# Belt linear module with two carriages

**Who needs it, and why**
- Machine builders who centre, grip or space two tools on one line. Two separate axes take too much room and alignment work.
- They fit the module into their own guarded machines. We sell 300 a year, built to order.

**What it must do**
- Two carriages on one beam move independently, each with its own belt and 200 W servo.
- Each travels at least 270 mm with the other parked at its own end. Their centres can close to 130 mm.
- Speed: at least 2 m/s.
- Payload: 10 kg a carriage, lying flat, with its centre of gravity at most 30 mm above the tool face.
- Push: 70 N continuously.
- Lost motion on reversal: at most 0.1 mm.
- Stop from full speed, loaded: within 150 mm.

**What it fits**
- Motors: 220 V AC, 60 mm flange, 14 mm shaft, 0.64 N m (1.91 peak), 3,000 rpm. The drives stand in the customer's cabinet.
- Machine frame: 8 mm T-slot nuts on a 30 mm grid.
- Tool plates: six M5, in two rows 93 mm apart at 46 mm pitch. Small tools: four M5 on 44 x 54 mm.
- Motors and their leads on one long side only; the machine's frame stands behind the other.

**Limits**
- 800 mm long, 240 wide and 160 high, without the customer's mating plugs.
- 11 kg with motors.
- Mounted level, indoors, 5 to 40 °C, in light dust.

**Cost**
- About €1,000 to make, with motors and without drives.

**Who makes it**
- We have general machining, sheet metal, welding and finishing. Regular suppliers do castings, forgings, extrusions, mouldings, gears and heat treatment; distributors supply standard parts.

The designer's answer:

**Two motors, one free side**

The motors are given, so I start with what a carriage asks of them. I count 11.6 kg moving: the 10 kg payload, about 0.65 kg of carriage, and the rotating parts as the belt feels them. Stopping that from 2 m/s in 150 mm takes 2² / (2 x 0.15) = 13.3 m/s², or 155 N. The continuous push is 70 N.

Both motors must stand on the same long side. If both sat at one end, either one shaft would have to run through the other, or the 60 mm motors would stand one behind the other and make that end at least 60 mm longer. I put one at each end. Set lengthwise beyond the ends, they would add at least 2 x 67 mm to a 700 mm module, which breaks the 800 mm limit, and would need right-angle gears. So they stand crosswise. Each end shaft carries a keyed pulley for its own belt and a free idler for the other. The belts run side by side, 19 mm between centres.

**70 N without losing 2 m/s**

The upper belt run has to pass over the beam's deck and the lower one return inside the beam. A 28-tooth HTD 5M pulley puts them 44.6 mm apart and moves the belt 140 mm a turn. Driven directly, it gives 0.64 / 0.0223 = 29 N. Getting 70 N directly would take a pitch diameter of 18 mm, which leaves no room for a 15 mm shaft. A 4:1 reducer gives only 1.75 m/s. At 3:1 I get 2.33 m/s and 0.64 x 3 x 0.95 / 0.0223 = 82 N, with 244 N at peak.

I buy a sealed planetary gearhead with 3 arcmin of backlash, which is 0.02 mm at the belt. The pulley's tooth gaps are milled 0.04 mm wider than the belt's teeth. A high-inertia rotor of 0.29 kg cm² keeps the load at about 21 times the rotor, of 30 allowed.

I tension each belt to 250 N. That is just above the 244 N peak, so as set the slack run stays taut, even when it is short. No run then exceeds 494 N, and no wheel pulls on its shaft with more than 500 + 244 = 744 N. The outer 6002 bearing sits 24.5 mm from the middle; I take the gearhead's bearing at 32 mm on the other side. The loads are then 840 N on the 6002 and 650 N on the gearhead, which is rated at 1,200 N. Its peak torque is 5.4 N m, of 10 allowed.

The gearhead locates the 15 mm C45 shaft endwise, and the 6002 floats in its cap. Each idler runs on two 6802 bearings with C3 play, pressed 0.02 mm tight into aluminium.

**Rods in the beam instead of rails**

Profiled rails would be stiffer. A small one wants a screw every 25 mm or so, about 22 in this beam, and a milled seat. At €1,000 I prefer hardened 6 mm shafting, rolled into grooves in the extrusion, with four bought track rollers on each carriage. Two of them sit on eccentrics that take out the play. Oiled felt wipers clean the rods ahead of the rollers.

The beam is one 6063-T6 extrusion, 550 x 60 x 72 mm. It holds the T-slots, the rod grooves, the screw ports and a 36 x 9 mm channel for the returning belts. Only its ends are machined. The machine's guard covers the module, so I leave the belts open and save a cover band.

Each carriage is milled from 6061-T6, 110 x 104 x 24.5 mm, which leaves 9 mm beyond the 92 mm tool pattern at each end. Turned round, the same carriage takes the other belt.

The pulley housings, caps and motor brackets are milled too. At 600 of each a year a die-casting tool pays back slowly, and the bores would still need machining. One housing serves both ends, because either wall takes the bracket or the cap. The belts press it against the beam with 1,000 N at rest, so its four M6 screws don't carry that pull.

**Closing an open belt under a carriage**

Each belt is cut to 274 teeth, and each end is shut between an eight-tooth steel plate and an aluminium anchor. At 494 N that is 62 N a tooth. The clamp is closed in the open and stays closed. Four more screws, in slots, hold the anchor under the carriage, and a set screw pushes it inward to tension the belt. Each anchor moves 2.1 mm either way, so the two give 8.4 mm, more than one 5 mm pitch.

The clamp is 19.3 mm high with its tongue. The beam's trough floor is at 53 mm, so a clamp lying there reaches 72.3 mm, and the carriage's ceiling at 73 mm runs over it.

**Switches before buffers**

At full speed a loaded carriage holds 29 J, and a pair of small polyurethane buffers takes about 1.5 J. The controls must therefore stop it. Each carriage has an outer limit, a slow-down switch and an inner limit. The limits trip 10 mm ahead of the buffers and the slow-down switch 155 mm ahead of the outer ones. That leaves 145 mm for a stop that needs 135.

The forks sit on the far side under the carriages' overhang, in two lanes, so that each flag passes the other's forks. Three sensor leads on each half of the beam meet in one M12 plug. The motor leads don't move, so there is no cable chain.

**Building it**

Rods, slot nuts, dowels and sensors go onto the beam first, then the finished carriages, then the housings. Each drive is stacked on its bracket on the bench. It goes in through the housing's 50 mm bore, which passes the 48 mm pulley flanges, and comes out the same way. Then come the cap, the belts and their clamps, the motors and the covers. A lid over each bracket gives access to the screw that clamps the motor shaft.

**Against the brief**

- *Travel:* met. 299 mm, with the other carriage at its outer limit and 115 mm kept between centres.
- *Closest centres:* met. 115 mm by control, 113 mm at the buffers.
- *Speed:* met at 2.33 m/s. At peak force a loaded carriage needs 2² / (2 x 21) = 95 mm to reach 2 m/s. Motor heating in rapid cycles is to be tested.
- *Payload:* the drive moves 10 kg. The rollers are to be tested: at peak braking, 210 N acts 50 mm above the rods, which are gripped over 66 mm, so with the weight a roller sees about 105 N along its axle. Its maker's axial limit must be set against that before release.
- *Push:* to be tested. 82 N at the belt leaves 12 N for friction.
- *Reversal:* 0.06 mm by calculation, to be tested. The belt's stretch under friction comes on top and must stay below 0.04 mm.
- *Stop:* 135 mm by calculation, to be tested with the cabinet's drives.
- *Motors, frame and tool patterns:* met, with both motors on one side, and M5 holes at 93 x 46 mm and 44 x 54 mm. The underside slots, 30 mm apart, are free for the frame; behind the beam, carriages and sensors stand out by up to 28 mm.
- *Size:* met. 700 x 214 x 144 mm.
- *Mass:* about 9 kg by estimate, to be weighed.
- *Surroundings:* the shaft bearings and gearheads are sealed, the track rollers only shielded, and the idlers' press fit holds to about 58 °C. Wear of belts and rollers in dust, and the belts' tension from 5 to 40 °C, are to be tested. In the cold the beam shrinks more than the belts' steel cords, which uses up the 6 N above peak, so a higher tension must be worked out, within the belts' and bearings' ratings.
- *Cost:* not costed. Parts, machining and motors have yet to be priced against the €1,000.

Some weak spots stay open. The buffers can't take a full-speed crash. No sensor sees the gap between the carriages, so the controller keeps it from both absolute encoders. Either shock absorbers for such crashes go in, or the buyer's cabinet must watch speed and gap independently; I have yet to ask. A large tool plate covers the lock screws and must come off for retensioning. The sensor plugs point at the machine's frame, and their mating connectors need room there; the buyer still has to say how much there is, or the splitters must move. The gearhead's sizes must be fixed with its supplier before the bracket is released.

design.py (build123d, millimetres) builds the pieces and their assembly, and ends with product, the parts list, where each made piece names the folder of its shop programs. Its other words: bodies: what moves as one, the first standing still; joins: how the copies of a body hold; joints: a tree, each at 0 in the pose drawn; couples: gears, screws, belts and cables; cables: drawn only; order: each copy with the way it comes from, and how far; show: about six seconds of the product at work; stands: false if it is held, hung or bolted down; mounted: what a wall, door or bench holds; carries: the load of its use; yearly: how many are made in a year; spec: the ratings, loads, sizes and flows of such a product; drives: what moves each axis; tools: tool points with their payload. Part 1 of 2:

FILE: design.py
"""Dual-carriage belt linear module: two roller carriages on one beam, each with its own belt and 200 W servo."""

from math import cos, hypot, pi, radians, sin, sqrt

from build123d import *


UP = (Align.CENTER, Align.CENTER, Align.MIN)
DOWN = (Align.CENTER, Align.CENTER, Align.MAX)
BOTH = (-1, 1)
LEAD_IN = 0.5
PRESS, SLIP = 0.02, 0.02  # a hole for a pin or shaft, under or over its size
CLEARANCE = {3: 3.4, 4: 4.5, 5: 5.5, 6: 6.6}
PITCH = {3: 0.5, 4: 0.7, 5: 0.8, 6: 1.0}
HEAD = {3: 5.5, 4: 7, 5: 8.5, 6: 10}  # ISO 4762
SOCKET = {3: 2.5, 4: 3, 5: 4, 6: 5}

BEAM_L, BEAM_W, BEAM_H, BEAM_R = 550, 60, 60.5, 2
SLOT_GRID, SLOT_OPEN, SLOT_LIP, SLOT_W, SLOT_SIDE, SLOT_DEPTH = 30, 8.2, 2.2, 16.5, 4.8, 9  # 30-series slot 8
SLOT_Z = (SLOT_GRID / 2, 3 * SLOT_GRID / 2)
GROOVE_Z, GROOVE_W, GROOVE_DEPTH = (30, 57.5), 2, 1.5
ENTRY_L, ENTRY_W, ENTRY_R = 19, 12.5, 3
FOOT_ENTRY_W, FOOT_ENTRY_DEPTH = 17, 3  # the underside slots take plain slot nuts here
RIDGE_IN, RIDGE_OUT, RIDGE_TOP, RIDGE_BEVEL = 20, 29, 72, 2
ROD_D, ROD_L, ROD_Y, ROD_Z = 6, BEAM_L - 1, 28, 66
ROD_ENTRY = 0.2  # play of the rods in their grooves, until the lips are rolled shut
TROUGH_Z, WEB = 53, 2.5  # floor under the belts, low enough for a carriage to run over a clamp that lies on it, and the inner walls
CHANNEL_W, CHANNEL_Z = 36, (20, 29)  # return channel
PORT_Y, PORT_Z, PORT_D, PORT_BOSS, PORT_THREAD = 12, (14.5, 45), 5, 5.5, 18  # M6 screw ports
DOWEL_D, DOWEL_L, DOWEL_Y, DOWEL_Z, DOWEL_DEPTH, DOWEL_SLOT = 4, 12, 23.5, 30, 7, 0.6

# Belts and pulleys: HTD 5M
BELT_PITCH, BELT_W, BELT_Y = 5, 10, 9.5
BELT_BACK, BELT_TOOTH, BELT_TOOTH_R, CORD_OFFSET = 1.7, 2.06, 1.49, 0.57
AXIS_X, AXIS_Z = 312.5, 44.5
PULLEY_TEETH, PULLEY_W, PULLEY_FACE = 28, 14, 11
PITCH_R = PULLEY_TEETH * BELT_PITCH / (2 * pi)
PULLEY_R = PITCH_R - CORD_OFFSET
GAP_R, GAP_DEPTH, GAP_TIP = 1.51, 2.2, 0.4  # low-backlash gaps, 0.04 wider than the teeth; milled, not hobbed
FLANGE_D, FLANGE_EYE, FLANGE_T, SPIGOT_D, SWAGE_D = 48, 32.1, 1, 32, 33.6
IDLER_SHOULDER, IDLER_EYE, IDLER_PRESS = 1.25, 21.5, 0.02  # takes up 0.011 at most of the bearings' C3 play; even the smallest ring stays tight up to 58 C
CLIP_D, CLIP_T, CLIP_W, CLIP_GROOVE = 24.8, 1, 1.75, 1.1  # groove for a snap ring SB 24, which has no lugs to rub on the spacer

# Pulley housing and its covers
HOUSING_L, HOUSING_H, HOUSING_EDGE, HOUSING_R = 69, 78, 1.5, 3
HOUSING_AXIS = AXIS_X - BEAM_L / 2
POCKET_W, POCKET_Z, POCKET_R, FRONT_WALL = 36, (6.5, 74), 9, 7
HEAD_SEAT, HEAD_BORE = 5, 11  # the upper housing screws are sunk, 2.5 clear of the pulley flanges
DRIVE_BORE = 50  # through both walls: it passes the wheels on their shaft, and centres gearhead and cap
WINDOW_W, WINDOW_R, WINDOW_DEPTH, UPPER_WINDOW = 33, 3, FRONT_WALL + 0.5, (62, 74)
LOWER_WINDOW = (20, 28)
COVER_T, COVER_TOP_R, COVER_FOOT_R, COVER_BORE, COVER_BORE_DEPTH = 6, 6, 2, 7.5, 4.2
COVER_HOLES = [(y, z) for y in (-21, 21) for z in (6.5, 69)]
SIDE_HOLES = [(x, y) for x in (-24.5, 24.5) for y in (-17, 17)]  # for bracket or bearing cap
SIDE_DOWEL, SIDE_DOWEL_OUT, SIDE_DOWEL_HOLE = (22, -24), 3, 4.1  # clocks the bracket
CAP_L, CAP_H, CAP_T, CAP_R, CAP_RECESS = 58, 54, 6, 4.5, (25, 4)
BUFFER_D, BUFFER_H, BUFFER_SEAT, BUFFER_STUD = 6, 3, (7.4, 4), 5  # each stands out 3 from a seat that leaves it room to bulge
BUFFER_L = BUFFER_H + BUFFER_SEAT[1]
HOUSING_BUFFERS = [(y, 75.2) for y in (-24.5, 24.5)]

# Pulley shaft
MAIN_BEARING, IDLER_BEARING = (15, 32, 9), (15, 24, 5)  # 6002, 6802
SPIGOT_H, SPIGOT_PLAY = 11, 0.03
BEARING_IN = 20
BEARING_OUT = BEARING_IN + MAIN_BEARING[2]
SHAFT_D, SHAFT_FAR, SHAFT_THREAD, HUB_BORE = 15, BEARING_OUT - 0.5, 13, 15 + SLIP
JOURNAL_L, COLLAR_D, COLLAR_L, SHAFT_FLANGE_T, SHAFT_PILOT_L, RELIEF = SHAFT_FAR + BEARING_IN, 18, 1.5, 4, 3, (14.6, 1.5)
SHAFT_FACE = JOURNAL_L + COLLAR_L + SHAFT_FLANGE_T
KEY_W, KEY_L, KEY_SEAT, KEYWAY_TO = 5, 12, 3, 9.8  # DIN 6885; shorter than the pulley, so that the spacers clamp the pulley and clear the key's ends
SPACER_D, SPACER_BORE = 17.8, 15.1
SHORT_SPACER = BEARING_IN - BELT_Y - PULLEY_W / 2
LONG_SPACER = 2 * BELT_Y - PULLEY_W + IDLER_SHOULDER
WASHER_D, WASHER_T, WASHER_SINK = 20, 4, 11.3

# Motor bracket; its stations count from the housing's side
BRACKET_W, BRACKET_L, BRACKET_R = 60, 57, 5
LID_W, LID_L, LID_T, LID_R, LID_AT, LID_PLAY, LID_NOTCH = 37, 45, 1, 2, 28.5, 0.2, 4
LID_HOLES = [(-14, -17.5), (14, 17.5)]
HATCH_W, HATCH, HATCH_R, HATCH_DEPTH = 21, (10, 50), 3.5, 9  # over the clamp hub and the gearhead's rating plate
PARTITION, PARTITION_EYE, CAVITY_D, PILOT_DEPTH = (26, 31), 31, 49, 4
BOLT_SEAT, BOLT_BORE, MOTOR_THREAD = 21, 7.6, 12

# Servo gearhead, frame 50, by the bracket's stations; the bracket is its motor adapter
RATIO, GEARHEAD_NOSE, GEARHEAD_PCD, GEARHEAD_THREAD, GEARHEAD_CORE = 3, 3.5, 40, 9, (24, 21)
OUTPUT_D, OUTPUT_AT, OUTPUT_L, OUTPUT_RECESS, OUTPUT_PCD = 34, SHAFT_FACE - SHAFT_FAR - BEAM_W / 2, 13, (14, 4), 27
HUB_D, HUB, SLIT_W, HUB_SCREW_X, HUB_SCREW_SEAT = 30, (39, 51), 1.5, -10, 3.5
HUB_ANGLE = -20  # here its screw points at the hatch

# Servo motor: 60 flange, pilot 50, bolt circle 70, shaft 14 x 30 with a 5 mm key
MOTOR_W, MOTOR_L, MOTOR_FLANGE, MOTOR_PILOT, MOTOR_PCD = 60, 67, 6.5, (50, 3), 70
MOTOR_SHAFT, MOTOR_KEY, MOTOR_KEYWAY_TO = (14, 30), (5, 20), 9.4
MOTOR_FLATS, MOTOR_CORE, MOTOR_BOSS, MOTOR_BLEND = (30, 37), 59, (42, 1.5), 3
MOTOR_SEAMS, SEAM = (MOTOR_FLANGE, 54), 0.5  # behind the flange, and at the encoder's cover
MOTOR_HOLES = [(x * MOTOR_PCD / sqrt(8), y * MOTOR_PCD / sqrt(8)) for x in BOTH for y in BOTH]
OUTLET_W, OUTLET_H, OUTLET, PAD_W, PAD_H, PAD_END = 28, 8, (37, 59), 20, 5, 64
OUTLET_SCREWS, BOOT = [(x, 46) for x in (-10, 10)], (7, 4)
POWER_LEAD, POWER_PLUG = (6, 26, 126), (9, 9, 18)  # a lead's diameter, station and end height; its plug
ENCODER_LEAD, ENCODER_PLUG = (4.5, OUTLET[1] - BOOT[0] / 2, 114), (12.5, 9, 17)

# Carriage; heights count from its lowest face
CARRIAGE_X = (-175, 165)
CARRIAGE_L, CARRIAGE_W, CARRIAGE_H, CARRIAGE_Z, CARRIAGE_EDGE, CARRIAGE_CORNER = 110, 104, 24.5, 61.5, 1, 1.5
RECESS_W, RECESS_DEPTH, NOTCH_DEPTH, NOTCH_R = 40, 2, 4.5, 3
TUNNEL_W, TUNNEL_H = 63.6, 11.5
OUTER_HOLES = [(x, y) for x in (-46, 0, 46) for y in (-46.5, 46.5)]
INNER_HOLES = [(x, y) for x in (-22, 22) for y in (-27, 27)]
MOUNT_DEPTH = 10
FLAG_PITCH, FLAG_HOLE_Z, SMALL_THREAD = 6, 4.5, 7
CARRIAGE_BUFFER = (-44, 4.5)  # one on each end, so that those of the two carriages pass each other
ROLLER_X, ROLLER_REACH, ROLLER = 33, 10.5, (5, 17, 8)  # LFR50/5-6
ROLLER_Y = ROD_Y + ROLLER_REACH
ROLLER_POCKET, AXLE_PILOT = 20, 4
ECCENTRIC_WELL, ECCENTRIC_AF, ECCENTRIC_HEX, ECCENTRIC_FLANGE = (20, 4.5), 13, 3, (17, 1)
ECCENTRIC_D, ECCENTRIC_L, THROW, RUNNING_PLAY = 10, 8, 0.75, 0.03
AXLE_AF, AXLE_HEAD, AXLE_L, AXLE_THREAD, AXLE_TIP, AXLE_JOURNAL = 8, 3, 23.5, 9.5, 0.6, 4.98
ROLLER_SPACER_D, ROLLER_SPACER_NOSE, ROLLER_SPACER_BORE = 15, 8.4, 5.1
ROLLER_SPACER_H = CARRIAGE_Z + TUNNEL_H - ROD_Z - ROLLER[2] / 2
WIPER_X, WIPER_T, WIPER_H, WIPER_Y, WIPER_PRESS = 48.5, 5, 11, (29.6, 35.5), 0.6

# Belt clamps. Four clamp screws shut plate and anchor on 8 teeth; four lock screws, in slots, hold the anchor to the carriage.
LOCK_AT, LOCK_PITCH, LOCK_TRAVEL, LOCK_SEAT, LOCK_WASHER = 35, (15, 13.5), 4, (7.2, 3.8), (7, 0.5)
CLAMP_AT, CLAMP_L, CLAMP_W, ANCHOR_T = 30, 40, 19, 6.8
CLAMP_X, CLAMP_SEAT = (-10, 5), (6.4, 3.2)
ANCHOR_CHANNEL, LOCK_RELIEF = (10.5, 1.5), 4.5
PLATE_T, PLATE_GROOVE, PLATE_GROOVE_R = 6.5, 3, 1
TONGUE, TONGUE_W, TONGUE_H, TONGUE_PLAY = (-6, 7), 5, 6, 0.2
TENSION_Z = 15.5
CLAMP_HOLES = [(x, y * LOCK_PITCH[1] / 2) for x in CLAMP_X for y in BOTH]
LOCK_HOLES = [(LOCK_AT - CLAMP_AT + x * LOCK_PITCH[0] / 2, y * LOCK_PITCH[1] / 2) for x in BOTH for y in BOTH]
LOCK_SCREWS = [(end * (CLAMP_AT + x), BELT_Y + y) for end in BOTH for x, y in LOCK_HOLES]
LOCK_SLOTS = LOCK_SCREWS + [(x, -y) for x, y in LOCK_SCREWS if y > BELT_Y]
TONGUE_SLOT_L, TONGUE_SLOT_DEPTH = TONGUE[1] - TONGUE[0] + LOCK_TRAVEL + TONGUE_W + TONGUE_PLAY, TONGUE_H + 0.5
TONGUE_SLOTS = [(end * (CLAMP_AT + sum(TONGUE) / 2), BELT_Y) for end in BOTH]

# Travel: where a carriage meets the housing's buffers, and how near it comes to the other; how far ahead of the buffers its switches trip
END_STOP = BEAM_L / 2 - BUFFER_H - CARRIAGE_L / 2
NEAREST = CARRIAGE_L + BUFFER_H
OVERTRAVEL, SLOW_DOWN = 10, 155

# Sensors on the far side
SENSOR_PITCH, SENSOR_EAR, SENSOR_H, SENSOR_REACH, SENSOR_GAP = 19, 3, 13.4, 13, 6
LANE = 5  # the forks of carriage 1 lie so far above the slot, those of carriage 2 below it, so that each flag passes the other's
SPLITTER, SPLITTER_X, SPLITTER_PITCH, SPLITTER_PLUG, SPLITTER_PORTS = (50, 14, 18), 160, 22, (12, 10), (5, 12, 5)
FLAG_W, FLAG_T, FLAG_BEND, FLAG_TOP, FLAG_REACH = 20, 2, 2, 14, 15
FLAG_DROP = CARRIAGE_Z + FLAG_HOLE_Z - SLOT_Z[1] - LANE + FLAG_T / 2
FLAG_HOLES = [(x * FLAG_PITCH / 2, z) for x in BOTH for z in (0, 2 * LANE)]
SENSOR_X = (END_STOP - OVERTRAVEL + FLAG_W / 2, END_STOP - SLOW_DOWN + FLAG_W / 2, NEAREST - END_STOP + OVERTRAVEL - FLAG_W / 2)  # outer limit, slow-down, inner limit


def polar(radius, angle):
    return radius * cos(radians(angle)), radius * sin(radians(angle))


def turned(x, y, angle):
    c, s = polar(1, angle)
    return x * c - y * s, x * s + y * c


def span(ends):
    """Middle and length of a range."""
    return (ends[0] + ends[1]) / 2, ends[1] - ends[0]


def revolved(points):
    """The solid that an outline of (radius, z) points sweeps about Z."""
    with BuildPart() as part:
        with BuildSketch(Plane.XZ):
            Polygon(*points, align=None)
        revolve(axis=Axis.Z)
    return part.part


def ring_outline(bore, outside, length, inner=0.0, outer=0.0):
    """Half section of a ring, with chamfers in the bore and outside."""
    a, b = bore / 2, outside / 2
    points = [(a, inner), (a + inner, 0), (b - outer, 0), (b, outer), (b, length - outer), (b - outer, length), (a + inner, length), (a, length - inner)]
    return list(dict.fromkeys(points))


def bevelled_rectangle(width, height, corner):
    with BuildSketch() as sketch:
        Rectangle(width, height)
        chamfer(sketch.vertices(), corner)
    return sketch.sketch


def bolt_circle(diameter):
    return [polar(diameter / 2, 45 + 90 * k) for k in range(4)]


def slot_outline():
    """A T-slot as (along the face, depth), from one lip to the other."""
    half = [(SLOT_OPEN / 2, 0), (SLOT_OPEN / 2, SLOT_LIP), (SLOT_W / 2, SLOT_LIP), (SLOT_W / 2, SLOT_SIDE), (SLOT_W / 2 - SLOT_DEPTH + SLOT_SIDE, SLOT_DEPTH)]
    return [(-u, d) for u, d in half] + half[::-1]


def beam_section(rolled=True):
    side, wall = BEAM_W / 2, CHANNEL_W / 2
    boss, port, entry = PORT_Y - PORT_BOSS, PORT_Z[1], 0 if rolled else ROD_ENTRY
    with BuildSketch() as section:
        Polygon((0, 0), (side, 0), (side, BEAM_H), (RIDGE_OUT, BEAM_H), (RIDGE_OUT, RIDGE_TOP - RIDGE_BEVEL), (RIDGE_OUT - RIDGE_BEVEL, RIDGE_TOP),
                (RIDGE_IN, RIDGE_TOP), (RIDGE_IN, TROUGH_Z), (0, TROUGH_Z), align=None)
        fillet([v for v in section.vertices() if v.X == side and v.Y == 0], BEAM_R)
        fillet([v for v in section.vertices() if abs(v.X - RIDGE_IN) < 0.01], 0.8)
        Polygon(*[(SLOT_GRID / 2 + u, d) for u, d in slot_outline()[::-1]], align=None, mode=Mode.SUBTRACT)
        for z in SLOT_Z:
            Polygon(*[(side - d, z + u) for u, d in slot_outline()[::-1]], align=None, mode=Mode.SUBTRACT)
        with Locations(*[(side, z) for z in GROOVE_Z]):
            RectangleRounded(2 * GROOVE_DEPTH, GROOVE_W, 0.6, mode=Mode.SUBTRACT)
        RectangleRounded(GROOVE_W, 2 * GROOVE_DEPTH, 0.6, mode=Mode.SUBTRACT)
        with Locations((ROD_Y + entry / 2, ROD_Z)):
            Circle((ROD_D + entry) / 2, mode=Mode.SUBTRACT)
        with Locations(*[(PORT_Y, z) for z in PORT_Z]):
            Circle(PORT_D / 2, mode=Mode.SUBTRACT)
        mirror(about=Plane.YZ)
        # Three chambers, the middle one for the returning belts
        with Locations((0, span(CHANNEL_Z)[0])):
            RectangleRounded(CHANNEL_W, span(CHANNEL_Z)[1], 1.5, mode=Mode.SUBTRACT)
        lower = [(4, 4), (4, 6), (boss, 8.5), (boss, CHANNEL_Z[0] - WEB)]
        upper = [(wall, CHANNEL_Z[1] + WEB), (wall, port - PORT_BOSS), (boss + 3, port - PORT_BOSS), (boss, port - PORT_BOSS + 3), (boss, TROUGH_Z - WEB)]
        for half in (lower, upper):
            with BuildSketch(mode=Mode.SUBTRACT) as chamber:
                Polygon(*half, *[(-y, z) for y, z in half[::-1]], align=None)
                fillet(chamber.vertices(), 1)
    return section.sketch


def make_beam(rolled=True):
    section = beam_section(rolled)
    with BuildPart() as beam:
        with BuildSketch(Plane.YZ):
            add(section)
        extrude(amount=BEAM_L / 2, both=True)
        # The side slots widen at their ends to let roll-in nuts in
        for side in BOTH:
            with BuildSketch(Plane.XZ.offset(side * BEAM_W / 2)):
                with Locations(*[(end * BEAM_L / 2, z) for end in BOTH for z in SLOT_Z]):
                    RectangleRounded(2 * ENTRY_L, ENTRY_W, ENTRY_R)
            extrude(amount=-side * SLOT_LIP, mode=Mode.SUBTRACT)
        with BuildSketch():
            with GridLocations(BEAM_L, SLOT_GRID, 2, 2):
                RectangleRounded(2 * ENTRY_L, FOOT_ENTRY_W, ENTRY_R)
        extrude(amount=FOOT_ENTRY_DEPTH, mode=Mode.SUBTRACT)
        for end in BOTH:
            face = Plane((end * BEAM_L / 2, 0, 0), (0, end, 0), (end, 0, 0))
            with Locations(face):
                with Locations(*[(side * PORT_Y, z) for side in BOTH for z in PORT_Z]):
                    Hole(3, PORT_THREAD)
                with Locations(*[(side * DOWEL_Y, DOWEL_Z) for side in BOTH]):
                    CounterSinkHole((DOWEL_D - PRESS) / 2, DOWEL_D / 2 + 0.3, DOWEL_DEPTH, 90)
    return beam.part


def make_guide_rod():
    """Sawn from shafting that is sold hardened, ground to h6 and chromed."""
    with BuildPart() as rod:
        Cylinder(ROD_D / 2, ROD_L)
    return rod.part


def housing_section():
    with BuildSketch() as section:
        with Locations((0, HOUSING_H / 2)):
            add(bevelled_rectangle(BEAM_W, HOUSING_H, HOUSING_EDGE))
    return section.sketch


def make_pulley_housing():
    """Either side takes the bracket or the cap, so that one housing serves both ends. X runs outward from the beam."""
    section, front, back = housing_section(), Plane((0, 0, 0), (0, -1, 0), (-1, 0, 0)), Plane.YZ.offset(HOUSING_L)
    with BuildPart() as housing:
        with BuildSketch(Plane.YZ):
            add(section)
        extrude(amount=HOUSING_L)
        with BuildSketch(Plane.XZ) as side_view:
            Rectangle(2 * HOUSING_L, HOUSING_H, align=Align.MIN)
            fillet(side_view.vertices().group_by(Axis.X)[0].sort_by(Axis.Y)[-1], HOUSING_R)
        extrude(amount=BEAM_W, both=True, mode=Mode.INTERSECT)
        with BuildSketch():
            with Locations((HOUSING_L, 0)):
                add(bevelled_rectangle(2 * HOUSING_L, BEAM_W, HOUSING_EDGE))
        extrude(amount=HOUSING_H, mode=Mode.INTERSECT)
        with BuildSketch(back):
            with Locations((0, span(POCKET_Z)[0])):
                RectangleRounded(POCKET_W, span(POCKET_Z)[1], POCKET_R)
        extrude(amount=FRONT_WALL - HOUSING_L, mode=Mode.SUBTRACT)
        with BuildSketch(Plane.YZ):
            for window in (UPPER_WINDOW, LOWER_WINDOW):
                with Locations((0, span(window)[0])):
                    RectangleRounded(WINDOW_W, span(window)[1], WINDOW_R)
        extrude(amount=WINDOW_DEPTH, mode=Mode.SUBTRACT)
        with Locations(front):
            with Locations(*[(side * PORT_Y, z) for side in BOTH for z in PORT_Z]):
                Hole(CLEARANCE[6] / 2, FRONT_WALL)
            with Locations(*[(side * DOWEL_Y, DOWEL_Z) for side in BOTH]):
                CounterSinkHole((DOWEL_D + SLIP) / 2, DOWEL_D / 2 + 0.3, DOWEL_DEPTH - 1, 90)
            with Locations(*HOUSING_BUFFERS):
                CounterBoreHole(1.5, BUFFER_SEAT[0] / 2, BUFFER_SEAT[1], BUFFER_SEAT[1] + BUFFER_STUD + 1)
        with BuildSketch(Plane.YZ.offset(HEAD_SEAT)):
            with Locations(*[(side * PORT_Y, PORT_Z[1]) for side in BOTH]):
                Circle(HEAD_BORE / 2)
        extrude(amount=FRONT_WALL - HEAD_SEAT, mode=Mode.SUBTRACT)
        # One dowel locates, the other lies in a slot and only clocks
        with BuildSketch(Plane.YZ):
            with Locations((DOWEL_Y, DOWEL_Z)):
                SlotCenterToCenter(DOWEL_SLOT, DOWEL_D + SLIP)
        extrude(amount=DOWEL_DEPTH - 1, mode=Mode.SUBTRACT)
        with Locations(back):
            with Locations(*COVER_HOLES):
                Hole(2, 10)
        for side in BOTH:
            with Locations(Plane((HOUSING_AXIS, side * BEAM_W / 2, AXIS_Z), (1, 0, 0), (0, side, 0))):
                CounterSinkHole(DRIVE_BORE / 2, DRIVE_BORE / 2 + LEAD_IN, BEAM_W / 2, 90)
                with Locations(*SIDE_HOLES):
                    Hole(2, BEAM_W / 2)
                with Locations(turned(*SIDE_DOWEL, 90 + 90 * side)):
                    CounterSinkHole(SIDE_DOWEL_HOLE / 2, DOWEL_D / 2 + 0.3, SIDE_DOWEL_OUT + 1, 90)
    return housing.part


def make_end_cover():
    section = housing_section()
    with BuildPart() as cover:
        with BuildSketch():
            add(section)
        extrude(amount=COVER_T)
        with BuildSketch(Plane.YZ) as side_view:
            with Locations((0, COVER_T)):
                Rectangle(HOUSING_H, 3 * COVER_T, align=(Align.MIN, Align.MAX))
            fillet(side_view.vertices().group_by(Axis.Y)[-1].sort_by(Axis.X)[-1], COVER_TOP_R)
            fillet(side_view.vertices().group_by(Axis.Y)[-1].sort_by(Axis.X)[0], COVER_FOOT_R)
        extrude(amount=BEAM_W, both=True, mode=Mode.INTERSECT)
        with BuildSketch(Plane.XZ):
            add(bevelled_rectangle(BEAM_W, 2 * COVER_T, HOUSING_EDGE))
        extrude(amount=-HOUSING_H, mode=Mode.INTERSECT)
        with Locations(*[(x, y, COVER_T) for x, y in COVER_HOLES]):
            CounterBoreHole(CLEARANCE[4] / 2, COVER_BORE / 2, COVER_BORE_DEPTH)
    return cover.part


def make_bearing_cap():
    """Z points into the housing. The gearhead locates the shaft, so the bearing is free to slide in its seat."""
    with BuildPart() as cap:
        with BuildSketch():
            RectangleRounded(CAP_L, CAP_H, CAP_R)
        extrude(amount=-CAP_T)
        Cylinder((DRIVE_BORE - SPIGOT_PLAY) / 2, SPIGOT_H, align=UP)
        with Locations((0, 0, SPIGOT_H)):
            CounterBoreHole(CAP_RECESS[0] / 2, MAIN_BEARING[1] / 2, SPIGOT_H, SPIGOT_H + CAP_RECESS[1])
        chamfer(cap.edges().group_by(Axis.Z)[-1], LEAD_IN)
        with Locations(*SIDE_HOLES):
            Hole(CLEARANCE[4] / 2)
    return cap.part


def make_motor_bracket():
    """Z runs from the housing to the motor, Y is up."""
    top = Plane((0, BRACKET_W / 2, LID_AT), (1, 0, 0), (0, 1, 0))
    with BuildPart() as bracket:
        with BuildSketch():
            RectangleRounded(BRACKET_W, BRACKET_W, BRACKET_R)
        extrude(amount=BRACKET_L)
        with Locations(Plane.XY.reverse()):
            CounterSinkHole(DRIVE_BORE / 2, DRIVE_BORE / 2 + LEAD_IN, PARTITION[0], 90)
        with Locations(Plane(SIDE_DOWEL, z_dir=(0, 0, -1))):
            CounterSinkHole((DOWEL_D - PRESS) / 2, DOWEL_D / 2 + 0.3, DOWEL_L - SIDE_DOWEL_OUT, 90)
        with Locations((0, 0, BRACKET_L)):
            CounterSinkHole(MOTOR_PILOT[0] / 2, MOTOR_PILOT[0] / 2 + 0.3, PILOT_DEPTH, 90)
            CounterBoreHole(PARTITION_EYE / 2, CAVITY_D / 2, BRACKET_L - PARTITION[1])
            with Locations(*bolt_circle(GEARHEAD_PCD)):
                Hole(CLEARANCE[4] / 2)
            with Locations(*SIDE_HOLES):
                CounterBoreHole(CLEARANCE[4] / 2, BOLT_BORE / 2, BRACKET_L - BOLT_SEAT)
            with Locations(*MOTOR_HOLES):
                Hole(2.5, MOTOR_THREAD)
        with BuildSketch(top):
            RectangleRounded(LID_W + 2 * LID_PLAY, LID_L + 2 * LID_PLAY, LID_R + LID_PLAY)
        extrude(amount=-LID_T, mode=Mode.SUBTRACT)
        with BuildSketch(top):
            with Locations((0, LID_AT - span(HATCH)[0])):
                RectangleRounded(HATCH_W, span(HATCH)[1], HATCH_R)
        extrude(amount=-HATCH_DEPTH, mode=Mode.SUBTRACT)
        with Locations(top):
            with Locations(*LID_HOLES):
                Hole(1.5, BRACKET_W / 4)
    return bracket.part


def make_bracket_lid():
    with BuildPart() as lid:
        with BuildSketch():
            RectangleRounded(LID_W, LID_L, LID_R)
            with Locations(*LID_HOLES):
                Circle(CLEARANCE[3] / 2, mode=Mode.SUBTRACT)
            with Locations((0, LID_L / 2)):  # notch to lift it by
                Circle(LID_NOTCH / 2, mode=Mode.SUBTRACT)
        extrude(amount=LID_T)
    return lid.part


def pulley_shaft(belt_y):
    """Z runs from the far end to the flange, which is screwed to the gearhead's output."""
    with BuildPart() as shaft:
        Cylinder(SHAFT_D / 2, JOURNAL_L - RELIEF[1], align=UP)
        Cylinder(RELIEF[0] / 2, JOURNAL_L, align=UP)
        with Locations((0, 0, SHAFT_FACE)):
            Cylinder(COLLAR_D / 2, SHAFT_FACE - JOURNAL_L, align=DOWN)
            Cylinder(OUTPUT_D / 2, SHAFT_FLANGE_T, align=DOWN)
            Cylinder((OUTPUT_RECESS[0] - SLIP) / 2, SHAFT_PILOT_L, align=UP)
        chamfer(shaft.edges().group_by(Axis.Z)[0] + shaft.edges().group_by(Axis.Z)[-1], LEAD_IN)
        with Locations(*bolt_circle(OUTPUT_PCD)):
            Hole(CLEARANCE[4] / 2)
        with Locations(Plane.XY.reverse()):
            Hole(2.5, SHAFT_THREAD)
        with BuildSketch(Plane.YZ.offset(SHAFT_D / 2)):
            with Locations((0, SHAFT_FAR - belt_y)):
                SlotOverall(KEY_L, KEY_W, rotation=90)
        extrude(amount=-KEY_SEAT, mode=Mode.SUBTRACT)
    return shaft.part


def make_left_shaft():
    return pulley_shaft(BELT_Y)


def make_right_shaft():
    return pulley_shaft(-BELT_Y)


def tooth_gap():
    """The pulley's tooth gap on X: centre of its floor, centre of a tip radius, and where that radius meets the rim."""
    floor = PULLEY_R - GAP_DEPTH + GAP_R
    tip = (sqrt((PULLEY_R - GAP_TIP) ** 2 - (GAP_R + GAP_TIP) ** 2), GAP_R + GAP_TIP)
    return floor, tip, tuple(v * PULLEY_R / hypot(*tip) for v in tip)


def pulley_sketch():
    (floor, tip, rim), step = tooth_gap(), 360 / PULLEY_TEETH
    with BuildSketch() as sketch:
        with BuildLine():
            for k in range(PULLEY_TEETH):
                at = k * step
                ThreePointArc(turned(floor, -GAP_R, at), turned(floor - GAP_R, 0, at), turned(floor, GAP_R, at))
                for side in BOTH:
                    Line(turned(floor, side * GAP_R, at), turned(tip[0], side * GAP_R, at))
                    TangentArc(turned(tip[0], side * GAP_R, at), turned(rim[0], side * rim[1], at), tangent=polar(1, at))
                ThreePointArc(turned(*rim, at), polar(PULLEY_R, at + step / 2), turned(rim[0], -rim[1], at + step))
        make_face()
    return sketch.sketch


def toothed_wheel(swaged):
    """Teeth between two spigots. The spigots' lips are swaged over the flanges; before that they stand along the axis."""
    teeth, side = pulley_sketch(), (PULLEY_W - PULLEY_FACE) / 2
    lip = side - FLANGE_T
    with BuildPart() as wheel:
        with BuildSketch(Plane.XY.offset(side)):
            add(teeth)
        extrude(amount=PULLEY_FACE)
        Cylinder(SPIGOT_D / 2, PULLEY_W, align=UP)
        for face in (Plane.XY.offset(PULLEY_W), Plane.XY.reverse()):
            with BuildSketch(face):
                Circle((SWAGE_D if swaged else SPIGOT_D) / 2)
                Circle((SPIGOT_D if swaged else 2 * SPIGOT_D - SWAGE_D) / 2, mode=Mode.SUBTRACT)
            extrude(amount=-lip if swaged else lip)
    return wheel.part


def make_drive_pulley(swaged=True):
    wheel = toothed_wheel(swaged)
    with BuildPart() as pulley:
        add(wheel)
        with Locations(Plane.XY.offset(PULLEY_W), Plane.XY.reverse()):
            CounterSinkHole(HUB_BORE / 2, HUB_BORE / 2 + 0.3, PULLEY_W, 90)
        Box(KEYWAY_TO, KEY_W, PULLEY_W, align=(Align.MIN, Align.CENTER, Align.MIN), mode=Mode.SUBTRACT)
    return pulley.part


def make_idler(swaged=True):
    wheel, seat = toothed_wheel(swaged), (IDLER_BEARING[1] - IDLER_PRESS) / 2
    with BuildPart() as idler:
        add(wheel)
        with Locations((0, 0, PULLEY_W)):
            CounterSinkHole(seat, seat + 0.3, PULLEY_W - IDLER_SHOULDER, 90)
            Hole(IDLER_EYE / 2)
        with Locations((0, 0, IDLER_SHOULDER + 2 * IDLER_BEARING[2])):
            Cylinder(CLIP_D / 2, CLIP_GROOVE, align=UP, mode=Mode.SUBTRACT)
    return idler.part


def make_pulley_flange():
    with BuildPart() as flange:
        Cylinder(FLANGE_D / 2, FLANGE_T, align=UP)
        Hole(FLANGE_EYE / 2)
    return flange.part


def spacer(length):
    with BuildPart() as part:
        Cylinder(SPACER_D / 2, length, align=UP)
        with Locations(Plane.XY.offset(length), Plane.XY.reverse()):
            CounterSinkHole(SPACER_BORE / 2, SPACER_BORE / 2 + 0.3, length, 90)
    return part.part


def make_long_spacer():
    return spacer(LONG_SPACER)


def make_short_spacer():
    return spacer(SHORT_SPACER)


def make_end_washer():
    with BuildPart() as washer:
        Cylinder(WASHER_D / 2, WASHER_T, align=UP)
        with Locations((0, 0, WASHER_T)):
            CounterSinkHole(CLEARANCE[5] / 2, WASHER_SINK / 2, None, 90)
    return washer.part


def make_carriage():
    """The belt clamps and the eccentrics lie on the +Y side."""
    floor, length, width = CARRIAGE_H - RECESS_DEPTH, CARRIAGE_L / 2, CARRIAGE_W / 2
    with BuildPart() as carriage:
        with BuildSketch():
            add(bevelled_rectangle(CARRIAGE_L, CARRIAGE_W, CARRIAGE_CORNER))
            with GridLocations(CARRIAGE_L, 0, 2, 1):
                RectangleRounded(2 * NOTCH_DEPTH, RECESS_W, NOTCH_R, mode=Mode.SUBTRACT)
        extrude(amount=CARRIAGE_H)
        with Locations((0, 0, CARRIAGE_H)):
            Box(CARRIAGE_L, RECESS_W, RECESS_DEPTH, align=DOWN, mode=Mode.SUBTRACT)
        chamfer(carriage.edges().group_by(Axis.Z)[-1], CARRIAGE_EDGE)
        # Tunnel over the ridges, with pockets for rollers and wipers
        with BuildSketch():
            Rectangle(CARRIAGE_L, TUNNEL_W)
            with GridLocations(2 * ROLLER_X, 2 * ROLLER_Y, 2, 2):
                Circle(ROLLER_POCKET / 2)
            with GridLocations(2 * WIPER_X, 0, 2, 1):
                SlotCenterToCenter(2 * WIPER_Y[1], WIPER_T, rotation=90)
        extrude(amount=TUNNEL_H, mode=Mode.SUBTRACT)
        with Locations((0, 0, CARRIAGE_H)):
            with Locations(*OUTER_HOLES):
                Hole(2.5, MOUNT_DEPTH)
            with Locations(*INNER_HOLES, *[(end * ROLLER_X, -ROLLER_Y) for end in BOTH]):
                Hole(2.5)
            with Locations(*[(end * ROLLER_X, ROLLER_Y) for end in BOTH]):
                CounterBoreHole(ECCENTRIC_D / 2, ECCENTRIC_WELL[0] / 2, ECCENTRIC_WELL[1])
        # Slots for the lock screws and their washers; the third row is spare
        for slot, depth in (LOCK_SEAT, (CLEARANCE[3], floor - TUNNEL_H)):
            with BuildSketch(Plane.XY.offset(floor)):
                with Locations(*LOCK_SLOTS):
                    SlotCenterToCenter(LOCK_TRAVEL, slot)
            extrude(amount=-depth, mode=Mode.SUBTRACT)
        with BuildSketch(Plane.XY.offset(TUNNEL_H)):
            with Locations(*TONGUE_SLOTS):
                SlotOverall(TONGUE_SLOT_L, TONGUE_W + TONGUE_PLAY)
        extrude(amount=TONGUE_SLOT_DEPTH, mode=Mode.SUBTRACT)
        for end in BOTH:
            with Locations(Plane((end * length, 0, 0), (0, end, 0), (end, 0, 0))):
                with Locations((end * BELT_Y, TENSION_Z)):
                    Hole(2, length - CLAMP_AT - TONGUE[1])
                with Locations(CARRIAGE_BUFFER):
                    CounterBoreHole(1.5, BUFFER_SEAT[0] / 2, BUFFER_SEAT[1], BUFFER_SEAT[1] + BUFFER_STUD + 1)
            with Locations(Plane((0, end * width, FLAG_HOLE_Z), (1, 0, 0), (0, end, 0))):
                with GridLocations(FLAG_PITCH, 0, 2, 1):
                    Hole(1.5, SMALL_THREAD)
    return carriage.part


def make_roller_axle():
    """The head bears on z = 0."""
    with BuildPart() as axle:
        Cylinder(AXLE_JOURNAL / 2, AXLE_L, align=UP)
        with Locations((0, 0, AXLE_L)):
            Cylinder(2.5, AXLE_THREAD, align=DOWN)
        chamfer(axle.edges().group_by(Axis.Z)[-1], AXLE_TIP)
        with BuildSketch():
            RegularPolygon(AXLE_AF / 2, 6, major_radius=False)
        extrude(amount=-AXLE_HEAD)
    return axle.part


def make_eccentric():
    """The flange bears on z = 0. The axle's thread lies off centre, along X."""
    with BuildPart() as eccentric:
        Cylinder((ECCENTRIC_D - RUNNING_PLAY) / 2, ECCENTRIC_L, align=DOWN)
        chamfer(eccentric.edges().group_by(Axis.Z)[0], 0.3)
        Cylinder(ECCENTRIC_FLANGE[0] / 2, ECCENTRIC_FLANGE[1], align=UP)
        with BuildSketch(Plane.XY.offset(ECCENTRIC_FLANGE[1])):
            RegularPolygon(ECCENTRIC_AF / 2, 6, major_radius=False)
        extrude(amount=ECCENTRIC_HEX)
        with Locations((THROW, 0)):
            Hole(2.5)
    return eccentric.part


def make_roller_spacer():
    with BuildPart() as part:
        Cylinder(ROLLER_SPACER_NOSE / 2, ROLLER_SPACER_H, align=UP)
        with Locations((0, 0, ROLLER_SPACER_H)):
            Cylinder(ROLLER_SPACER_D / 2, ROLLER_SPACER_H - LEAD_IN, align=DOWN)
        Hole(ROLLER_SPACER_BORE / 2)
    return part.part


def make_wiper():
    """The rod's axis is Z."""
    top = CARRIAGE_Z + TUNNEL_H - ROD_Z
    with BuildPart() as wiper:
        with BuildSketch():
            with Locations((WIPER_Y[0] - ROD_Y, top)):
                Rectangle(span(WIPER_Y)[1], WIPER_H, align=(Align.MIN, Align.MAX))
            Circle(ROD_D / 2 - WIPER_PRESS, mode=Mode.SUBTRACT)
        extrude(amount=WIPER_T)
    return wiper.part


def make_belt_anchor():
    """Its tongue slides in the carriage, and the tension screw pushes it toward -X. The belt's back lies in the channel, and the plate bears on the rails beside it."""
    with BuildPart() as anchor:
        with BuildSketch() as tongue:
            with Locations((span(TONGUE)[0], 0)):
                Rectangle(span(TONGUE)[1], TONGUE_W)
            fillet(tongue.vertices().group_by(Axis.X)[0], TONGUE_W / 2 - LEAD_IN)
        extrude(amount=TONGUE_H)
        chamfer(anchor.edges().group_by(Axis.Z)[-1], 0.4)
        Box(CLAMP_L, CLAMP_W, ANCHOR_T, align=DOWN)
        with Locations((0, 0, -ANCHOR_T)):
            Box(CLAMP_L, *ANCHOR_CHANNEL, align=UP, mode=Mode.SUBTRACT)
        # The clamp screws' heads lie below the face that slides, in notches
        with BuildSketch():
            with GridLocations(0, CLAMP_W, 1, 2):
                with Locations(*[(x, 0) for x in CLAMP_X]):
                    SlotCenterToCenter(CLAMP_W - LOCK_PITCH[1], CLAMP_SEAT[0], rotation=90)
        extrude(amount=-CLAMP_SEAT[1], mode=Mode.SUBTRACT)
        with Locations(*CLAMP_HOLES):
            Hole(CLEARANCE[3] / 2)
        with Locations(Plane.XY.offset(-ANCHOR_T).reverse()):
            with Locations(*LOCK_HOLES):
                CounterBoreHole(1.5, LOCK_RELIEF / 2, ANCHOR_CHANNEL[1])
    return anchor.part


PLATE_GROOVES = [(k + 0.5) * BELT_PITCH - CLAMP_L / 2 for k in range(CLAMP_L // BELT_PITCH)]


def make_clamp_plate():
    """Only the clamp screws hold it; the lock screws pass through."""
    with BuildPart() as plate:
        Box(CLAMP_L, CLAMP_W, PLATE_T, align=DOWN)
        with BuildSketch(Plane.XZ):
            with Locations(*[(x, 0) for x in PLATE_GROOVES]):
                RectangleRounded(PLATE_GROOVE, 2 * GAP_DEPTH, PLATE_GROOVE_R)
        extrude(amount=CLAMP_W, both=True, mode=Mode.SUBTRACT)
        with Locations(*CLAMP_HOLES):
            CounterBoreHole(1.5, CLEARANCE[3] / 2, GAP_DEPTH)
        with Locations(*LOCK_HOLES):
            Hole(CLEARANCE[3] / 2)
    return plate.part


def make_flag():
    """It lies on the carriage at y = 0. Carriage 1 holds it by the lower holes, on z = 0, and carriage 2 by the upper ones."""
    with BuildPart() as flag:
        with BuildSketch(Plane.YZ) as section:
            Polygon((0, FLAG_TOP), (0, FLAG_T - FLAG_DROP), (-FLAG_REACH, FLAG_T - FLAG_DROP), (-FLAG_REACH, -FLAG_DROP), (FLAG_T, -FLAG_DROP), (FLAG_T, FLAG_TOP), align=None)
            fillet(section.vertices().sort_by_distance((0, FLAG_T - FLAG_DROP))[0], FLAG_BEND)
            fillet(section.vertices().sort_by_distance((FLAG_T, -FLAG_DROP))[0], FLAG_BEND + FLAG_T)
        extrude(amount=FLAG_W / 2, both=True)
        with Locations(Plane.XZ):
            with Locations(*FLAG_HOLES):
                Hole(CLEARANCE[3] / 2)
    return flag.part


# Bought parts


def make_belt():
    half, step = BELT_TOOTH_R, 360 / PULLEY_TEETH
    crown, foot = PULLEY_R - BELT_TOOTH + half, sqrt(PULLEY_R**2 - half**2)
    teeth = [(-AXIS_X + k * BELT_PITCH, 90) for k in range(round(2 * AXIS_X / BELT_PITCH))] + [(AXIS_X, 90 - k * step) for k in range(PULLEY_TEETH // 2)]
    teeth += [(-x, angle - 180) for x, angle in teeth]

    def on(tooth, radius, ahead):
        x, y = turned(radius, -ahead, tooth[1])
        return tooth[0] + x, y

    edges = []
    for before, tooth, after in zip(teeth[-1:] + teeth, teeth, teeth[1:] + teeth[:1]):
        back, ahead = (PULLEY_R if other[0] != tooth[0] else foot for other in (before, after))
        edges += [Edge.make_line(on(tooth, back, -half), on(tooth, crown, -half)), Edge.make_line(on(tooth, crown, half), on(tooth, ahead, half)),
                  Edge.make_three_point_arc(on(tooth, crown, -half), on(tooth, crown - half, 0), on(tooth, crown, half))]
        land = on(tooth, ahead, half), on(after, ahead, -half)
        edges.append(Edge.make_line(*land) if ahead == PULLEY_R else Edge.make_three_point_arc(land[0], on((tooth[0], tooth[1] - step / 2), PULLEY_R, 0), land[1]))
    with BuildPart() as belt:
        with BuildSketch():
            SlotCenterToCenter(2 * AXIS_X, 2 * (PULLEY_R + BELT_BACK))
            add(Face(Wire(edges)), mode=Mode.SUBTRACT)
        extrude(amount=BELT_W / 2, both=True)
    return belt.part


def make_gearhead():
    """The sealed case, in the bracket's frame. Its nose is the pilot, and its back is screwed to the partition."""
    with BuildPart() as case:
        with Locations((0, 0, PARTITION[0])):
            Cylinder((DRIVE_BORE - SLIP) / 2, PARTITION[0] + GEARHEAD_NOSE, align=DOWN)
        chamfer(case.edges().filter_by(GeomType.CIRCLE), LEAD_IN)
        Hole(GEARHEAD_CORE[0] / 2 + 0.05)
        with Locations((0, 0, OUTPUT_AT)):
            Cylinder(OUTPUT_D / 2 + 0.05, OUTPUT_L + 0.05, align=UP, mode=Mode.SUBTRACT)
        with Locations(*[(x, y, PARTITION[0]) for x, y in bolt_circle(GEARHEAD_PCD)]):
            Hole(2, GEARHEAD_THREAD)
    return case.part


def make_gearhead_output():
    """The output flange, which runs in the gearhead's own bearings."""
    with BuildPart() as output:
        with Locations((0, 0, OUTPUT_AT)):
            Cylinder(OUTPUT_D / 2, OUTPUT_L, align=UP)
            Cylinder(GEARHEAD_CORE[0] / 2, GEARHEAD_CORE[1] - OUTPUT_AT - 0.5, align=UP)
        with Locations(Plane.XY.offset(OUTPUT_AT).reverse()):
            Hole(OUTPUT_RECESS[0] / 2, OUTPUT_RECESS[1])
            chamfer(output.edges().group_by(Axis.Z)[0], 0.3)
            with Locations(*bolt_circle(OUTPUT_PCD)):
                Hole(2, GEARHEAD_THREAD)
    return output.part


def make_gearhead_input():
    """The slit clamp hub for the motor's shaft."""
    with BuildPart() as hub:
        with Locations((0, 0, HUB[1])):
            Cylinder(GEARHEAD_CORE[0] / 2, HUB[1] - GEARHEAD_CORE[1], align=DOWN)
            Cylinder(HUB_D / 2, span(HUB)[1], align=DOWN)
            CounterSinkHole(MOTOR_SHAFT[0] / 2, MOTOR_SHAFT[0] / 2 + LEAD_IN, HUB[1] - PARTITION[0], 90)
            Box(MOTOR_KEYWAY_TO, MOTOR_KEY[0], HUB[1] - PARTITION[1], align=(Align.MIN, Align.CENTER, Align.MAX), mode=Mode.SUBTRACT)
            Box(HUB_D, SLIT_W, HUB[1] - PARTITION[1], align=(Align.MAX, Align.CENTER, Align.MAX), mode=Mode.SUBTRACT)
        with Locations(Plane((HUB_SCREW_X, HUB_D / 2, span(HUB)[0]), (1, 0, 0), (0, 1, 0))):
            CounterBoreHole(CLEARANCE[4] / 2, BOLT_BORE / 2, HUB_D / 2 - HUB_SCREW_SEAT, HUB_D / 2)
            Hole(2, HUB_D)
    return hub.part


def motor_section(inset=0.0):
    with BuildSketch() as section:
        Rectangle(MOTOR_FLATS[0] - 2 * inset, MOTOR_W - 2 * inset)
        Rectangle(MOTOR_W - 2 * inset, MOTOR_FLATS[1] - 2 * inset)
        Circle(MOTOR_CORE / 2 - inset)
        fillet([v for v in section.vertices() if hypot(v.X, v.Y) < MOTOR_W / 2 - inset], MOTOR_BLEND + inset)
        fillet([v for v in section.vertices() if max(abs(v.X), abs(v.Y)) > MOTOR_W / 2 - inset - 0.01], 1.2)
    return section.sketch


def make_motor():
    """The flange bears on z = 0, the body runs along Z, Y is up."""
    side, section, seam_floor = MOTOR_W / 2, motor_section(), motor_section(SEAM)
    with BuildPart() as motor:
        with BuildSketch():
            add(section)
        extrude(amount=MOTOR_L)
        for station in MOTOR_SEAMS:
            with BuildSketch(Plane.XY.offset(station)):
                Circle(MOTOR_W)
                add(seam_floor, mode=Mode.SUBTRACT)
            extrude(amount=SEAM, mode=Mode.SUBTRACT)
        Cylinder(MOTOR_BOSS[0] / 2, MOTOR_L + MOTOR_BOSS[1], align=UP)
        fillet(motor.edges().group_by(Axis.Z)[-1], MOTOR_BOSS[1] - 0.2)
        with BuildSketch():
            RectangleRounded(MOTOR_W, MOTOR_W, BRACKET_R)
            with Locations(*MOTOR_HOLES):
                Circle(CLEARANCE[5] / 2, mode=Mode.SUBTRACT)
        extrude(amount=MOTOR_FLANGE)
        Cylinder(MOTOR_PILOT[0] / 2 - 0.01, MOTOR_PILOT[1], align=DOWN)
        chamfer(motor.edges().group_by(Axis.Z)[0], LEAD_IN)
        with Locations((0, side, OUTLET[1])):
            Box(PAD_W, PAD_H, PAD_END - OUTLET[1], align=(Align.CENTER, Align.MIN, Align.MIN))
        # Screws of the encoder cover, in scallops at the four corners
        with Locations((0, 0, MOTOR_L)):
            with Locations((-13.5, 27), (13.5, -27), (26.5, 16), (-26.5, -16)):
                Cylinder(4.4, 4, align=DOWN, mode=Mode.SUBTRACT)
                with Locations((0, 0, -4)):
                    Cylinder(2.3, 2.5, align=UP)
                    Cylinder(1, 2.5, align=UP, mode=Mode.SUBTRACT)
        with Locations(Plane((-side, 15, 56), z_dir=(-1, 0, 0))):
            Hole(2, 3)
        with Locations((0, 0, -MOTOR_PILOT[1])):
            Cylinder(MOTOR_SHAFT[0] / 2 + 0.05, 58, align=UP, mode=Mode.SUBTRACT)
        with Locations((0, 0, 11.5)):
            Cylinder(16.5, 31, align=UP, mode=Mode.SUBTRACT)
    return motor.part


def make_motor_rotor():
    with BuildPart() as rotor:
        with Locations((0, 0, -MOTOR_SHAFT[1])):
            Cylinder(MOTOR_SHAFT[0] / 2, MOTOR_SHAFT[1] + 54.9, align=UP)
        chamfer(rotor.edges().group_by(Axis.Z)[0], LEAD_IN)
        with Locations((0, 0, 11.6)):
            Cylinder(16, 30.8, align=UP)
        with BuildSketch(Plane.YZ):
            with Locations((0, -15.5)):
                SlotOverall(MOTOR_KEY[1], MOTOR_KEY[0], rotation=90)
        extrude(amount=MOTOR_SHAFT[0] / 2 + 2)
    return rotor.part


def make_motor_outlet():
    """The black cover that both leads leave; in the motor's frame."""
    with BuildPart() as outlet:
        with Locations((0, MOTOR_W / 2, OUTLET[0])):
            Box(OUTLET_W, OUTLET_H, span(OUTLET)[1], align=(Align.CENTER, Align.MIN, Align.MIN))
        fillet(outlet.edges().group_by(Axis.Y)[-1].filter_by(Axis.Z), 3)
        with Locations(Plane((0, MOTOR_W / 2 + OUTLET_H, 0), (1, 0, 0), (0, 1, 0))):
            with Locations((0, BOOT[0] / 2 - OUTLET[1])):
                Cone(BOOT[0] / 2 - 0.2, ENCODER_LEAD[0] / 2 + 0.3, BOOT[1], align=UP)
            with Locations(*[(x, -station) for x, station in OUTLET_SCREWS]):
                Cylinder(3, 3, align=DOWN, mode=Mode.SUBTRACT)
                with Locations((0, 0, -3)):
                    Cylinder(2.3, 2.5, align=UP)
                    Cylinder(1, 2.5, align=UP, mode=Mode.SUBTRACT)
        with Locations((0, MOTOR_W / 2 + PAD_H, OUTLET[1])):
            Box(PAD_W, 1.5, PAD_END - OUTLET[1], align=(Align.CENTER, Align.MIN, Align.MIN))
    return outlet.part


def plug(size, columns):
    """A latched cap housing with two rows of keyed sockets; its lead enters at z = 0."""
    x, y, height = size
    with BuildPart() as housing:
        Box(x, y, 0.6 * height, align=UP)
        Box(x - 2, y - 2, height, align=UP)
        with Locations((0, -y / 2, 0.25 * height)):
            Box(3, 2.5, 0.5 * height, align=UP)
        with Locations((0, 0, height)):
            with GridLocations(3.2, 3.2, columns, 2):
                Box(2.4, 2.4, 6, align=DOWN, mode=Mode.SUBTRACT)
    return housing.part


def make_power_plug():
    return plug(POWER_PLUG, 2)


def make_encoder_plug():
    return plug(ENCODER_PLUG, 3)


def make_inner_ring(size, land):
    return revolved(ring_outline(size[0], land, size[2], inner=0.2))


def make_outer_ring(size, land):
    """With the balls and both seals."""
    (_, outside, width), eye = size, land / 2 + 0.1
    race = (eye + outside / 2) / 2
    half = [(eye, 0.3), (race, 0.3), (race, 0), (outside / 2 - 0.3, 0), (outside / 2, 0.3)]
    return revolved(half + [(r, width - z) for r, z in half[::-1]])


def make_roller():
    with BuildPart() as roller:
        with Locations((0, 0, ROLLER[2] / 2)):
            Cylinder(ROLLER[1] / 2, ROLLER[2] - 1)
            Torus(ROLLER_REACH + 0.05, ROD_D / 2 + 0.05, mode=Mode.SUBTRACT)
        Hole(ROLLER_SPACER_NOSE / 2 + 0.05)
    return roller.part


def make_circlip():
    with BuildPart() as clip:
        with BuildSketch():
            Circle(CLIP_D / 2)
            Circle(CLIP_D / 2 - CLIP_W, mode=Mode.SUBTRACT)
            with Locations((CLIP_D / 2, 0)):
                Rectangle(CLIP_D / 2, 5, mode=Mode.SUBTRACT)
        extrude(amount=CLIP_T)
    return clip.part


def make_key():
    """Along Z; it lies on x = 0."""
    with BuildPart() as key:
        with BuildSketch(Plane.YZ):
            SlotOverall(KEY_L, KEY_W, rotation=90)
        extrude(amount=KEY_W)
    return key.part


def make_pin(d, length):
    return revolved([(0, 0), (0.4 * d, 0), (d / 2, d / 10), (d / 2, length - d / 10), (0.4 * d, length), (0, length)])


def screw(head, d, length, socket, depth):
    """A socket screw with the given half section of its head."""
    shape = revolved([(0, -length), (0.38 * d, -length), (d / 2, 0.12 * d - length), *head, (0, head[-1][1])])
    with BuildPart() as part:
        add(shape)
        with BuildSketch(Plane.XY.offset(head[-1][1])):
            RegularPolygon(socket / 2, 6, major_radius=False)
        extrude(amount=-depth, mode=Mode.SUBTRACT)
    return part.part


def make_cap_screw(d, length):
    return screw([(d / 2, 0), (HEAD[d] / 2, 0), (HEAD[d] / 2, 0.9 * d), (0.45 * HEAD[d], d)], d, length, SOCKET[d], 0.55 * d)


def make_washer_screw(d, length):
    """A cap screw with a captive washer, which bears on z = 0."""
    outside, t = LOCK_WASHER
    return screw([(d / 2, 0), (outside / 2, 0), (outside / 2, t), (HEAD[d] / 2, t), (HEAD[d] / 2, t + 0.9 * d), (0.45 * HEAD[d], t + d)], d, length - t, SOCKET[d], 0.55 * d)


def make_countersunk_screw(d, length):
    return screw([(d / 2, -0.62 * d), (1.12 * d, 0)], d, length, 3, 0.44 * d)


def make_button_screw(d, length):
    return screw([(d / 2, 0), (0.95 * d, 0), (0.95 * d, 0.08 * d), (0.78 * d, 0.35 * d), (0.42 * d, 0.55 * d)], d, length, 2, 0.35 * d)


def make_set_screw(d, length):
    return screw([(d / 2, 0)], d, length, d / 2, 0.6 * d)


def make_buffer():
    with BuildPart() as buffer:
        Cylinder(BUFFER_D / 2, BUFFER_L, align=UP)
        fillet(buffer.edges().group_by(Axis.Z)[-1], 0.8)
        Cylinder(1.5, BUFFER_STUD, align=DOWN)
    return buffer.part


def make_slot_nut():
    """It bears under the slot's lips on z = 0."""
    half = [(3.9, 1.5), (3.9, 0), (7.8, 0), (7.8, -2.2), (5.5, -4.5)]
    with BuildPart() as nut:
        with BuildSketch(Plane.YZ):
            Polygon(*half, *[(-y, z) for y, z in half[::-1]], align=None)
        extrude(amount=6, both=True)
        Hole(1.5)
    return nut.part


def make_sensor(lane):
    """Its fork lies beside the line of its holes, by `lane` along Y."""
    with BuildPart() as sensor:
        with BuildSketch():
            RectangleRounded(SENSOR_PITCH + 7, SENSOR_H, 2)
            with GridLocations(SENSOR_PITCH, 0, 2, 1):
                Circle(1.6, mode=Mode.SUBTRACT)
        extrude(amount=SENSOR_EAR)
        with Locations((0, lane)):
            Box(7, SENSOR_H, SENSOR_REACH, align=UP)
            with Locations((0, 0, SENSOR_REACH)):
                Box(7, SENSOR_GAP, 8, align=DOWN, mode=Mode.SUBTRACT)
    return sensor.part

def make_splitter():
    """The sensors' leads enter its ends; on top is a keyed M12 plug for the lead to the cabinet."""
    with BuildPart() as splitter:
        with BuildSketch():
            RectangleRounded(*SPLITTER[:2], 3)
            with GridLocations(SPLITTER_PITCH, 0, 2, 1):
                Circle(1.7, mode=Mode.SUBTRACT)
        extrude(amount=SPLITTER[2])
        with BuildSketch(Plane.XY.offset(SPLITTER[2])):
            Circle(SPLITTER_PLUG[0] / 2)
            Circle(4.2, mode=Mode.SUBTRACT)
            with Locations(polar(4.2, 45)):
                Circle(0.7)
        extrude(amount=SPLITTER_PLUG[1])
    return splitter.part


# Places. `end` is -1 for the left drive and carriage 1, +1 for the right drive and carriage 2.

FLIP = Rot(180, 0, 0)
NEAR = BEAM_W / 2
CARRIAGE_AT = dict(zip(BOTH, CARRIAGE_X))
KEY_ANGLE = 90


def on_shaft(end, y, turn=0):
    """On a drive's axis at y, with Z toward the motor."""
    return Location(Plane((end * AXIS_X, y, AXIS_Z), (1, 0, 0), (0, -1, 0))) * Rot(0, 0, turn)


def in_bracket(end, station, turn=0):
    return on_shaft(end, -NEAR - station, turn)


def on_housing(end):
    return Location((end * BEAM_L / 2, 0, 0), (0, 0, 90 - 90 * end))


def on_end_face(x):
    """On a cross plane of the housing or carriage, with Z outward and Y up."""
    return Location(Plane.YZ.offset(x))


def on_carriage(end):
    """The second carriage is the first one turned round, so that it clamps the near belt."""
    return Location((CARRIAGE_AT[end], 0, CARRIAGE_Z), (0, 0, 90 + 90 * end))


def on_far_side(x, z, y=NEAR):
    return Location(Plane((x, y, z), (-1, 0, 0), (0, 1, 0)))


def on_lid(end):
    return Pos(end * AXIS_X, -NEAR - LID_AT, AXIS_Z + BRACKET_W / 2 - LID_T)


def on_pulley(end):
    return on_shaft(end, -end * BELT_Y + PULLEY_W / 2, KEY_ANGLE)


def on_idler(end):
    """Z points away from the drive pulley."""
    return on_shaft(end, end * (BELT_Y - PULLEY_W / 2), KEY_ANGLE) * (FLIP if end > 0 else Pos())


def roller_places(end):
    """Under the four rollers of a carriage: two fixed ones, then two on eccentrics."""
    z = ROD_Z - ROLLER[2] / 2 - CARRIAGE_Z
    return [on_carriage(end) * Pos(k * (ROLLER_X - THROW * (side > 0)), side * ROLLER_Y, z) for side in BOTH for k in BOTH]


def clamp_places(end, z):
    return [on_carriage(end) * Location((k * CLAMP_AT, BELT_Y, z - CARRIAGE_Z), (0, 0, 90 - 90 * k)) for k in BOTH]


SENSORS = [on_far_side(end * x, SLOT_Z[1]) for end in BOTH for x in SENSOR_X]
SPLITTERS = [on_far_side(end * SPLITTER_X, SLOT_Z[0]) for end in BOTH]
SENSOR_SCREWS = [place * Pos(k * SENSOR_PITCH / 2, 0) for place in SENSORS for k in BOTH]
SPLITTER_SCREWS = [place * Pos(k * SPLITTER_PITCH / 2, 0) for place in SPLITTERS for k in BOTH]
SLOT_NUTS = [place * Pos(0, 0, -SLOT_LIP) for place in SENSOR_SCREWS + SPLITTER_SCREWS]
FLAG_SEATS = [Pos(x, CARRIAGE_W / 2, CARRIAGE_Z + FLAG_HOLE_Z) for x in CARRIAGE_X]
ROLLERS = [place for end in BOTH for place in roller_places(end)]
MAIN_BEARINGS = [on_shaft(end, BEARING_OUT) for end in BOTH]
IDLER_BEARINGS = [on_idler(end) * Pos(0, 0, IDLER_SHOULDER + k * IDLER_BEARING[2]) for end in BOTH for k in range(2)]
END_WASHERS = [place * FLIP for place in MAIN_BEARINGS]
MOTOR_Y = -NEAR - BRACKET_L

if __name__ == "__main__":
    rod, dowel, housing, cover, cap = make_guide_rod(), make_pin(DOWEL_D, DOWEL_L), make_pulley_housing(), make_end_cover(), make_bearing_cap()
    bracket, lid, gearhead, gearhead_output, gearhead_input = make_motor_bracket(), make_bracket_lid(), make_gearhead(), make_gearhead_output(), make_gearhead_input()
    motor, rotor, outlet, power_plug, encoder_plug = make_motor(), make_motor_rotor(), make_motor_outlet(), make_power_plug(), make_encoder_plug()
    pulley, idler, flange, circlip, belt = make_drive_pulley(), make_idler(), make_pulley_flange(), make_circlip(), make_belt()
    long_spacer, short_spacer, end_washer, pulley_key = make_long_spacer(), make_short_spacer(), make_end_washer(), make_key()
    main_inner, main_outer = make_inner_ring(MAIN_BEARING, 20.4), make_outer_ring(MAIN_BEARING, 20.4)
    idler_inner, idler_outer = make_inner_ring(IDLER_BEARING, 17.9), make_outer_ring(IDLER_BEARING, 17.9)
    carriage, axle, eccentric, roller_spacer, wiper = make_carriage(), make_roller_axle(), make_eccentric(), make_roller_spacer(), make_wiper()
    roller, roller_inner, anchor, clamp_plate = make_roller(), make_inner_ring(ROLLER, ROLLER_SPACER_NOSE), make_belt_anchor(), make_clamp_plate()
    flag, buffer, slot_nut, sensor, low_sensor, splitter = make_flag(), make_buffer(), make_slot_nut(), make_sensor(LANE), make_sensor(-LANE), make_splitter()
    m3x10, m3x25, m4x10, m4x12, m4x16, m4x30, m5x16, m6x20 = (make_cap_screw(*size) for size in ((3, 10), (3, 25), (4, 10), (4, 12), (4, 16), (4, 30), (5, 16), (6, 20)))
    end_screw, lid_screw, flag_screw = make_countersunk_screw(5, 16), make_button_screw(3, 6), make_button_screw(3, 8)
    lock_screw, tension_screw = make_washer_screw(3, 20), make_set_screw(4, 12)
    flange_z = (PULLEY_W - PULLEY_FACE) / 2 - FLANGE_T, (PULLEY_W + PULLEY_FACE) / 2
    key_floor = Pos(SHAFT_D / 2 - KEY_SEAT, 0)

    assembly = Compound(children=[
        Location() * make_beam(),  # Beam-1
        *[Location((0, side * ROD_Y, ROD_Z), (0, 90, 0)) * rod for side in BOTH],  # Guide rod
        *[on_housing(end) * on_end_face(-DOWEL_DEPTH) * Pos(side * DOWEL_Y, DOWEL_Z) * dowel for end in BOTH for side in BOTH],  # Dowel
        *[on_housing(end) * housing for end in BOTH],  # Pulley housing
        *[on_housing(end) * on_end_face(seat) * Pos(side * PORT_Y, z) * m6x20 for end in BOTH for side in BOTH for z, seat in zip(PORT_Z, (FRONT_WALL, HEAD_SEAT))],  # Housing screw
        *[on_housing(end) * on_end_face(BUFFER_SEAT[1]) * Pos(y, z) * FLIP * buffer for end in BOTH for y, z in HOUSING_BUFFERS],  # Buffer
        *[on_housing(end) * on_end_face(HOUSING_L) * cover for end in BOTH],  # End cover
        *[on_housing(end) * on_end_face(HOUSING_L + COVER_T - COVER_BORE_DEPTH) * Pos(y, z) * m4x10 for end in BOTH for y, z in COVER_HOLES],  # Cover screw
        *[on_shaft(end, NEAR) * cap for end in BOTH],  # Bearing cap
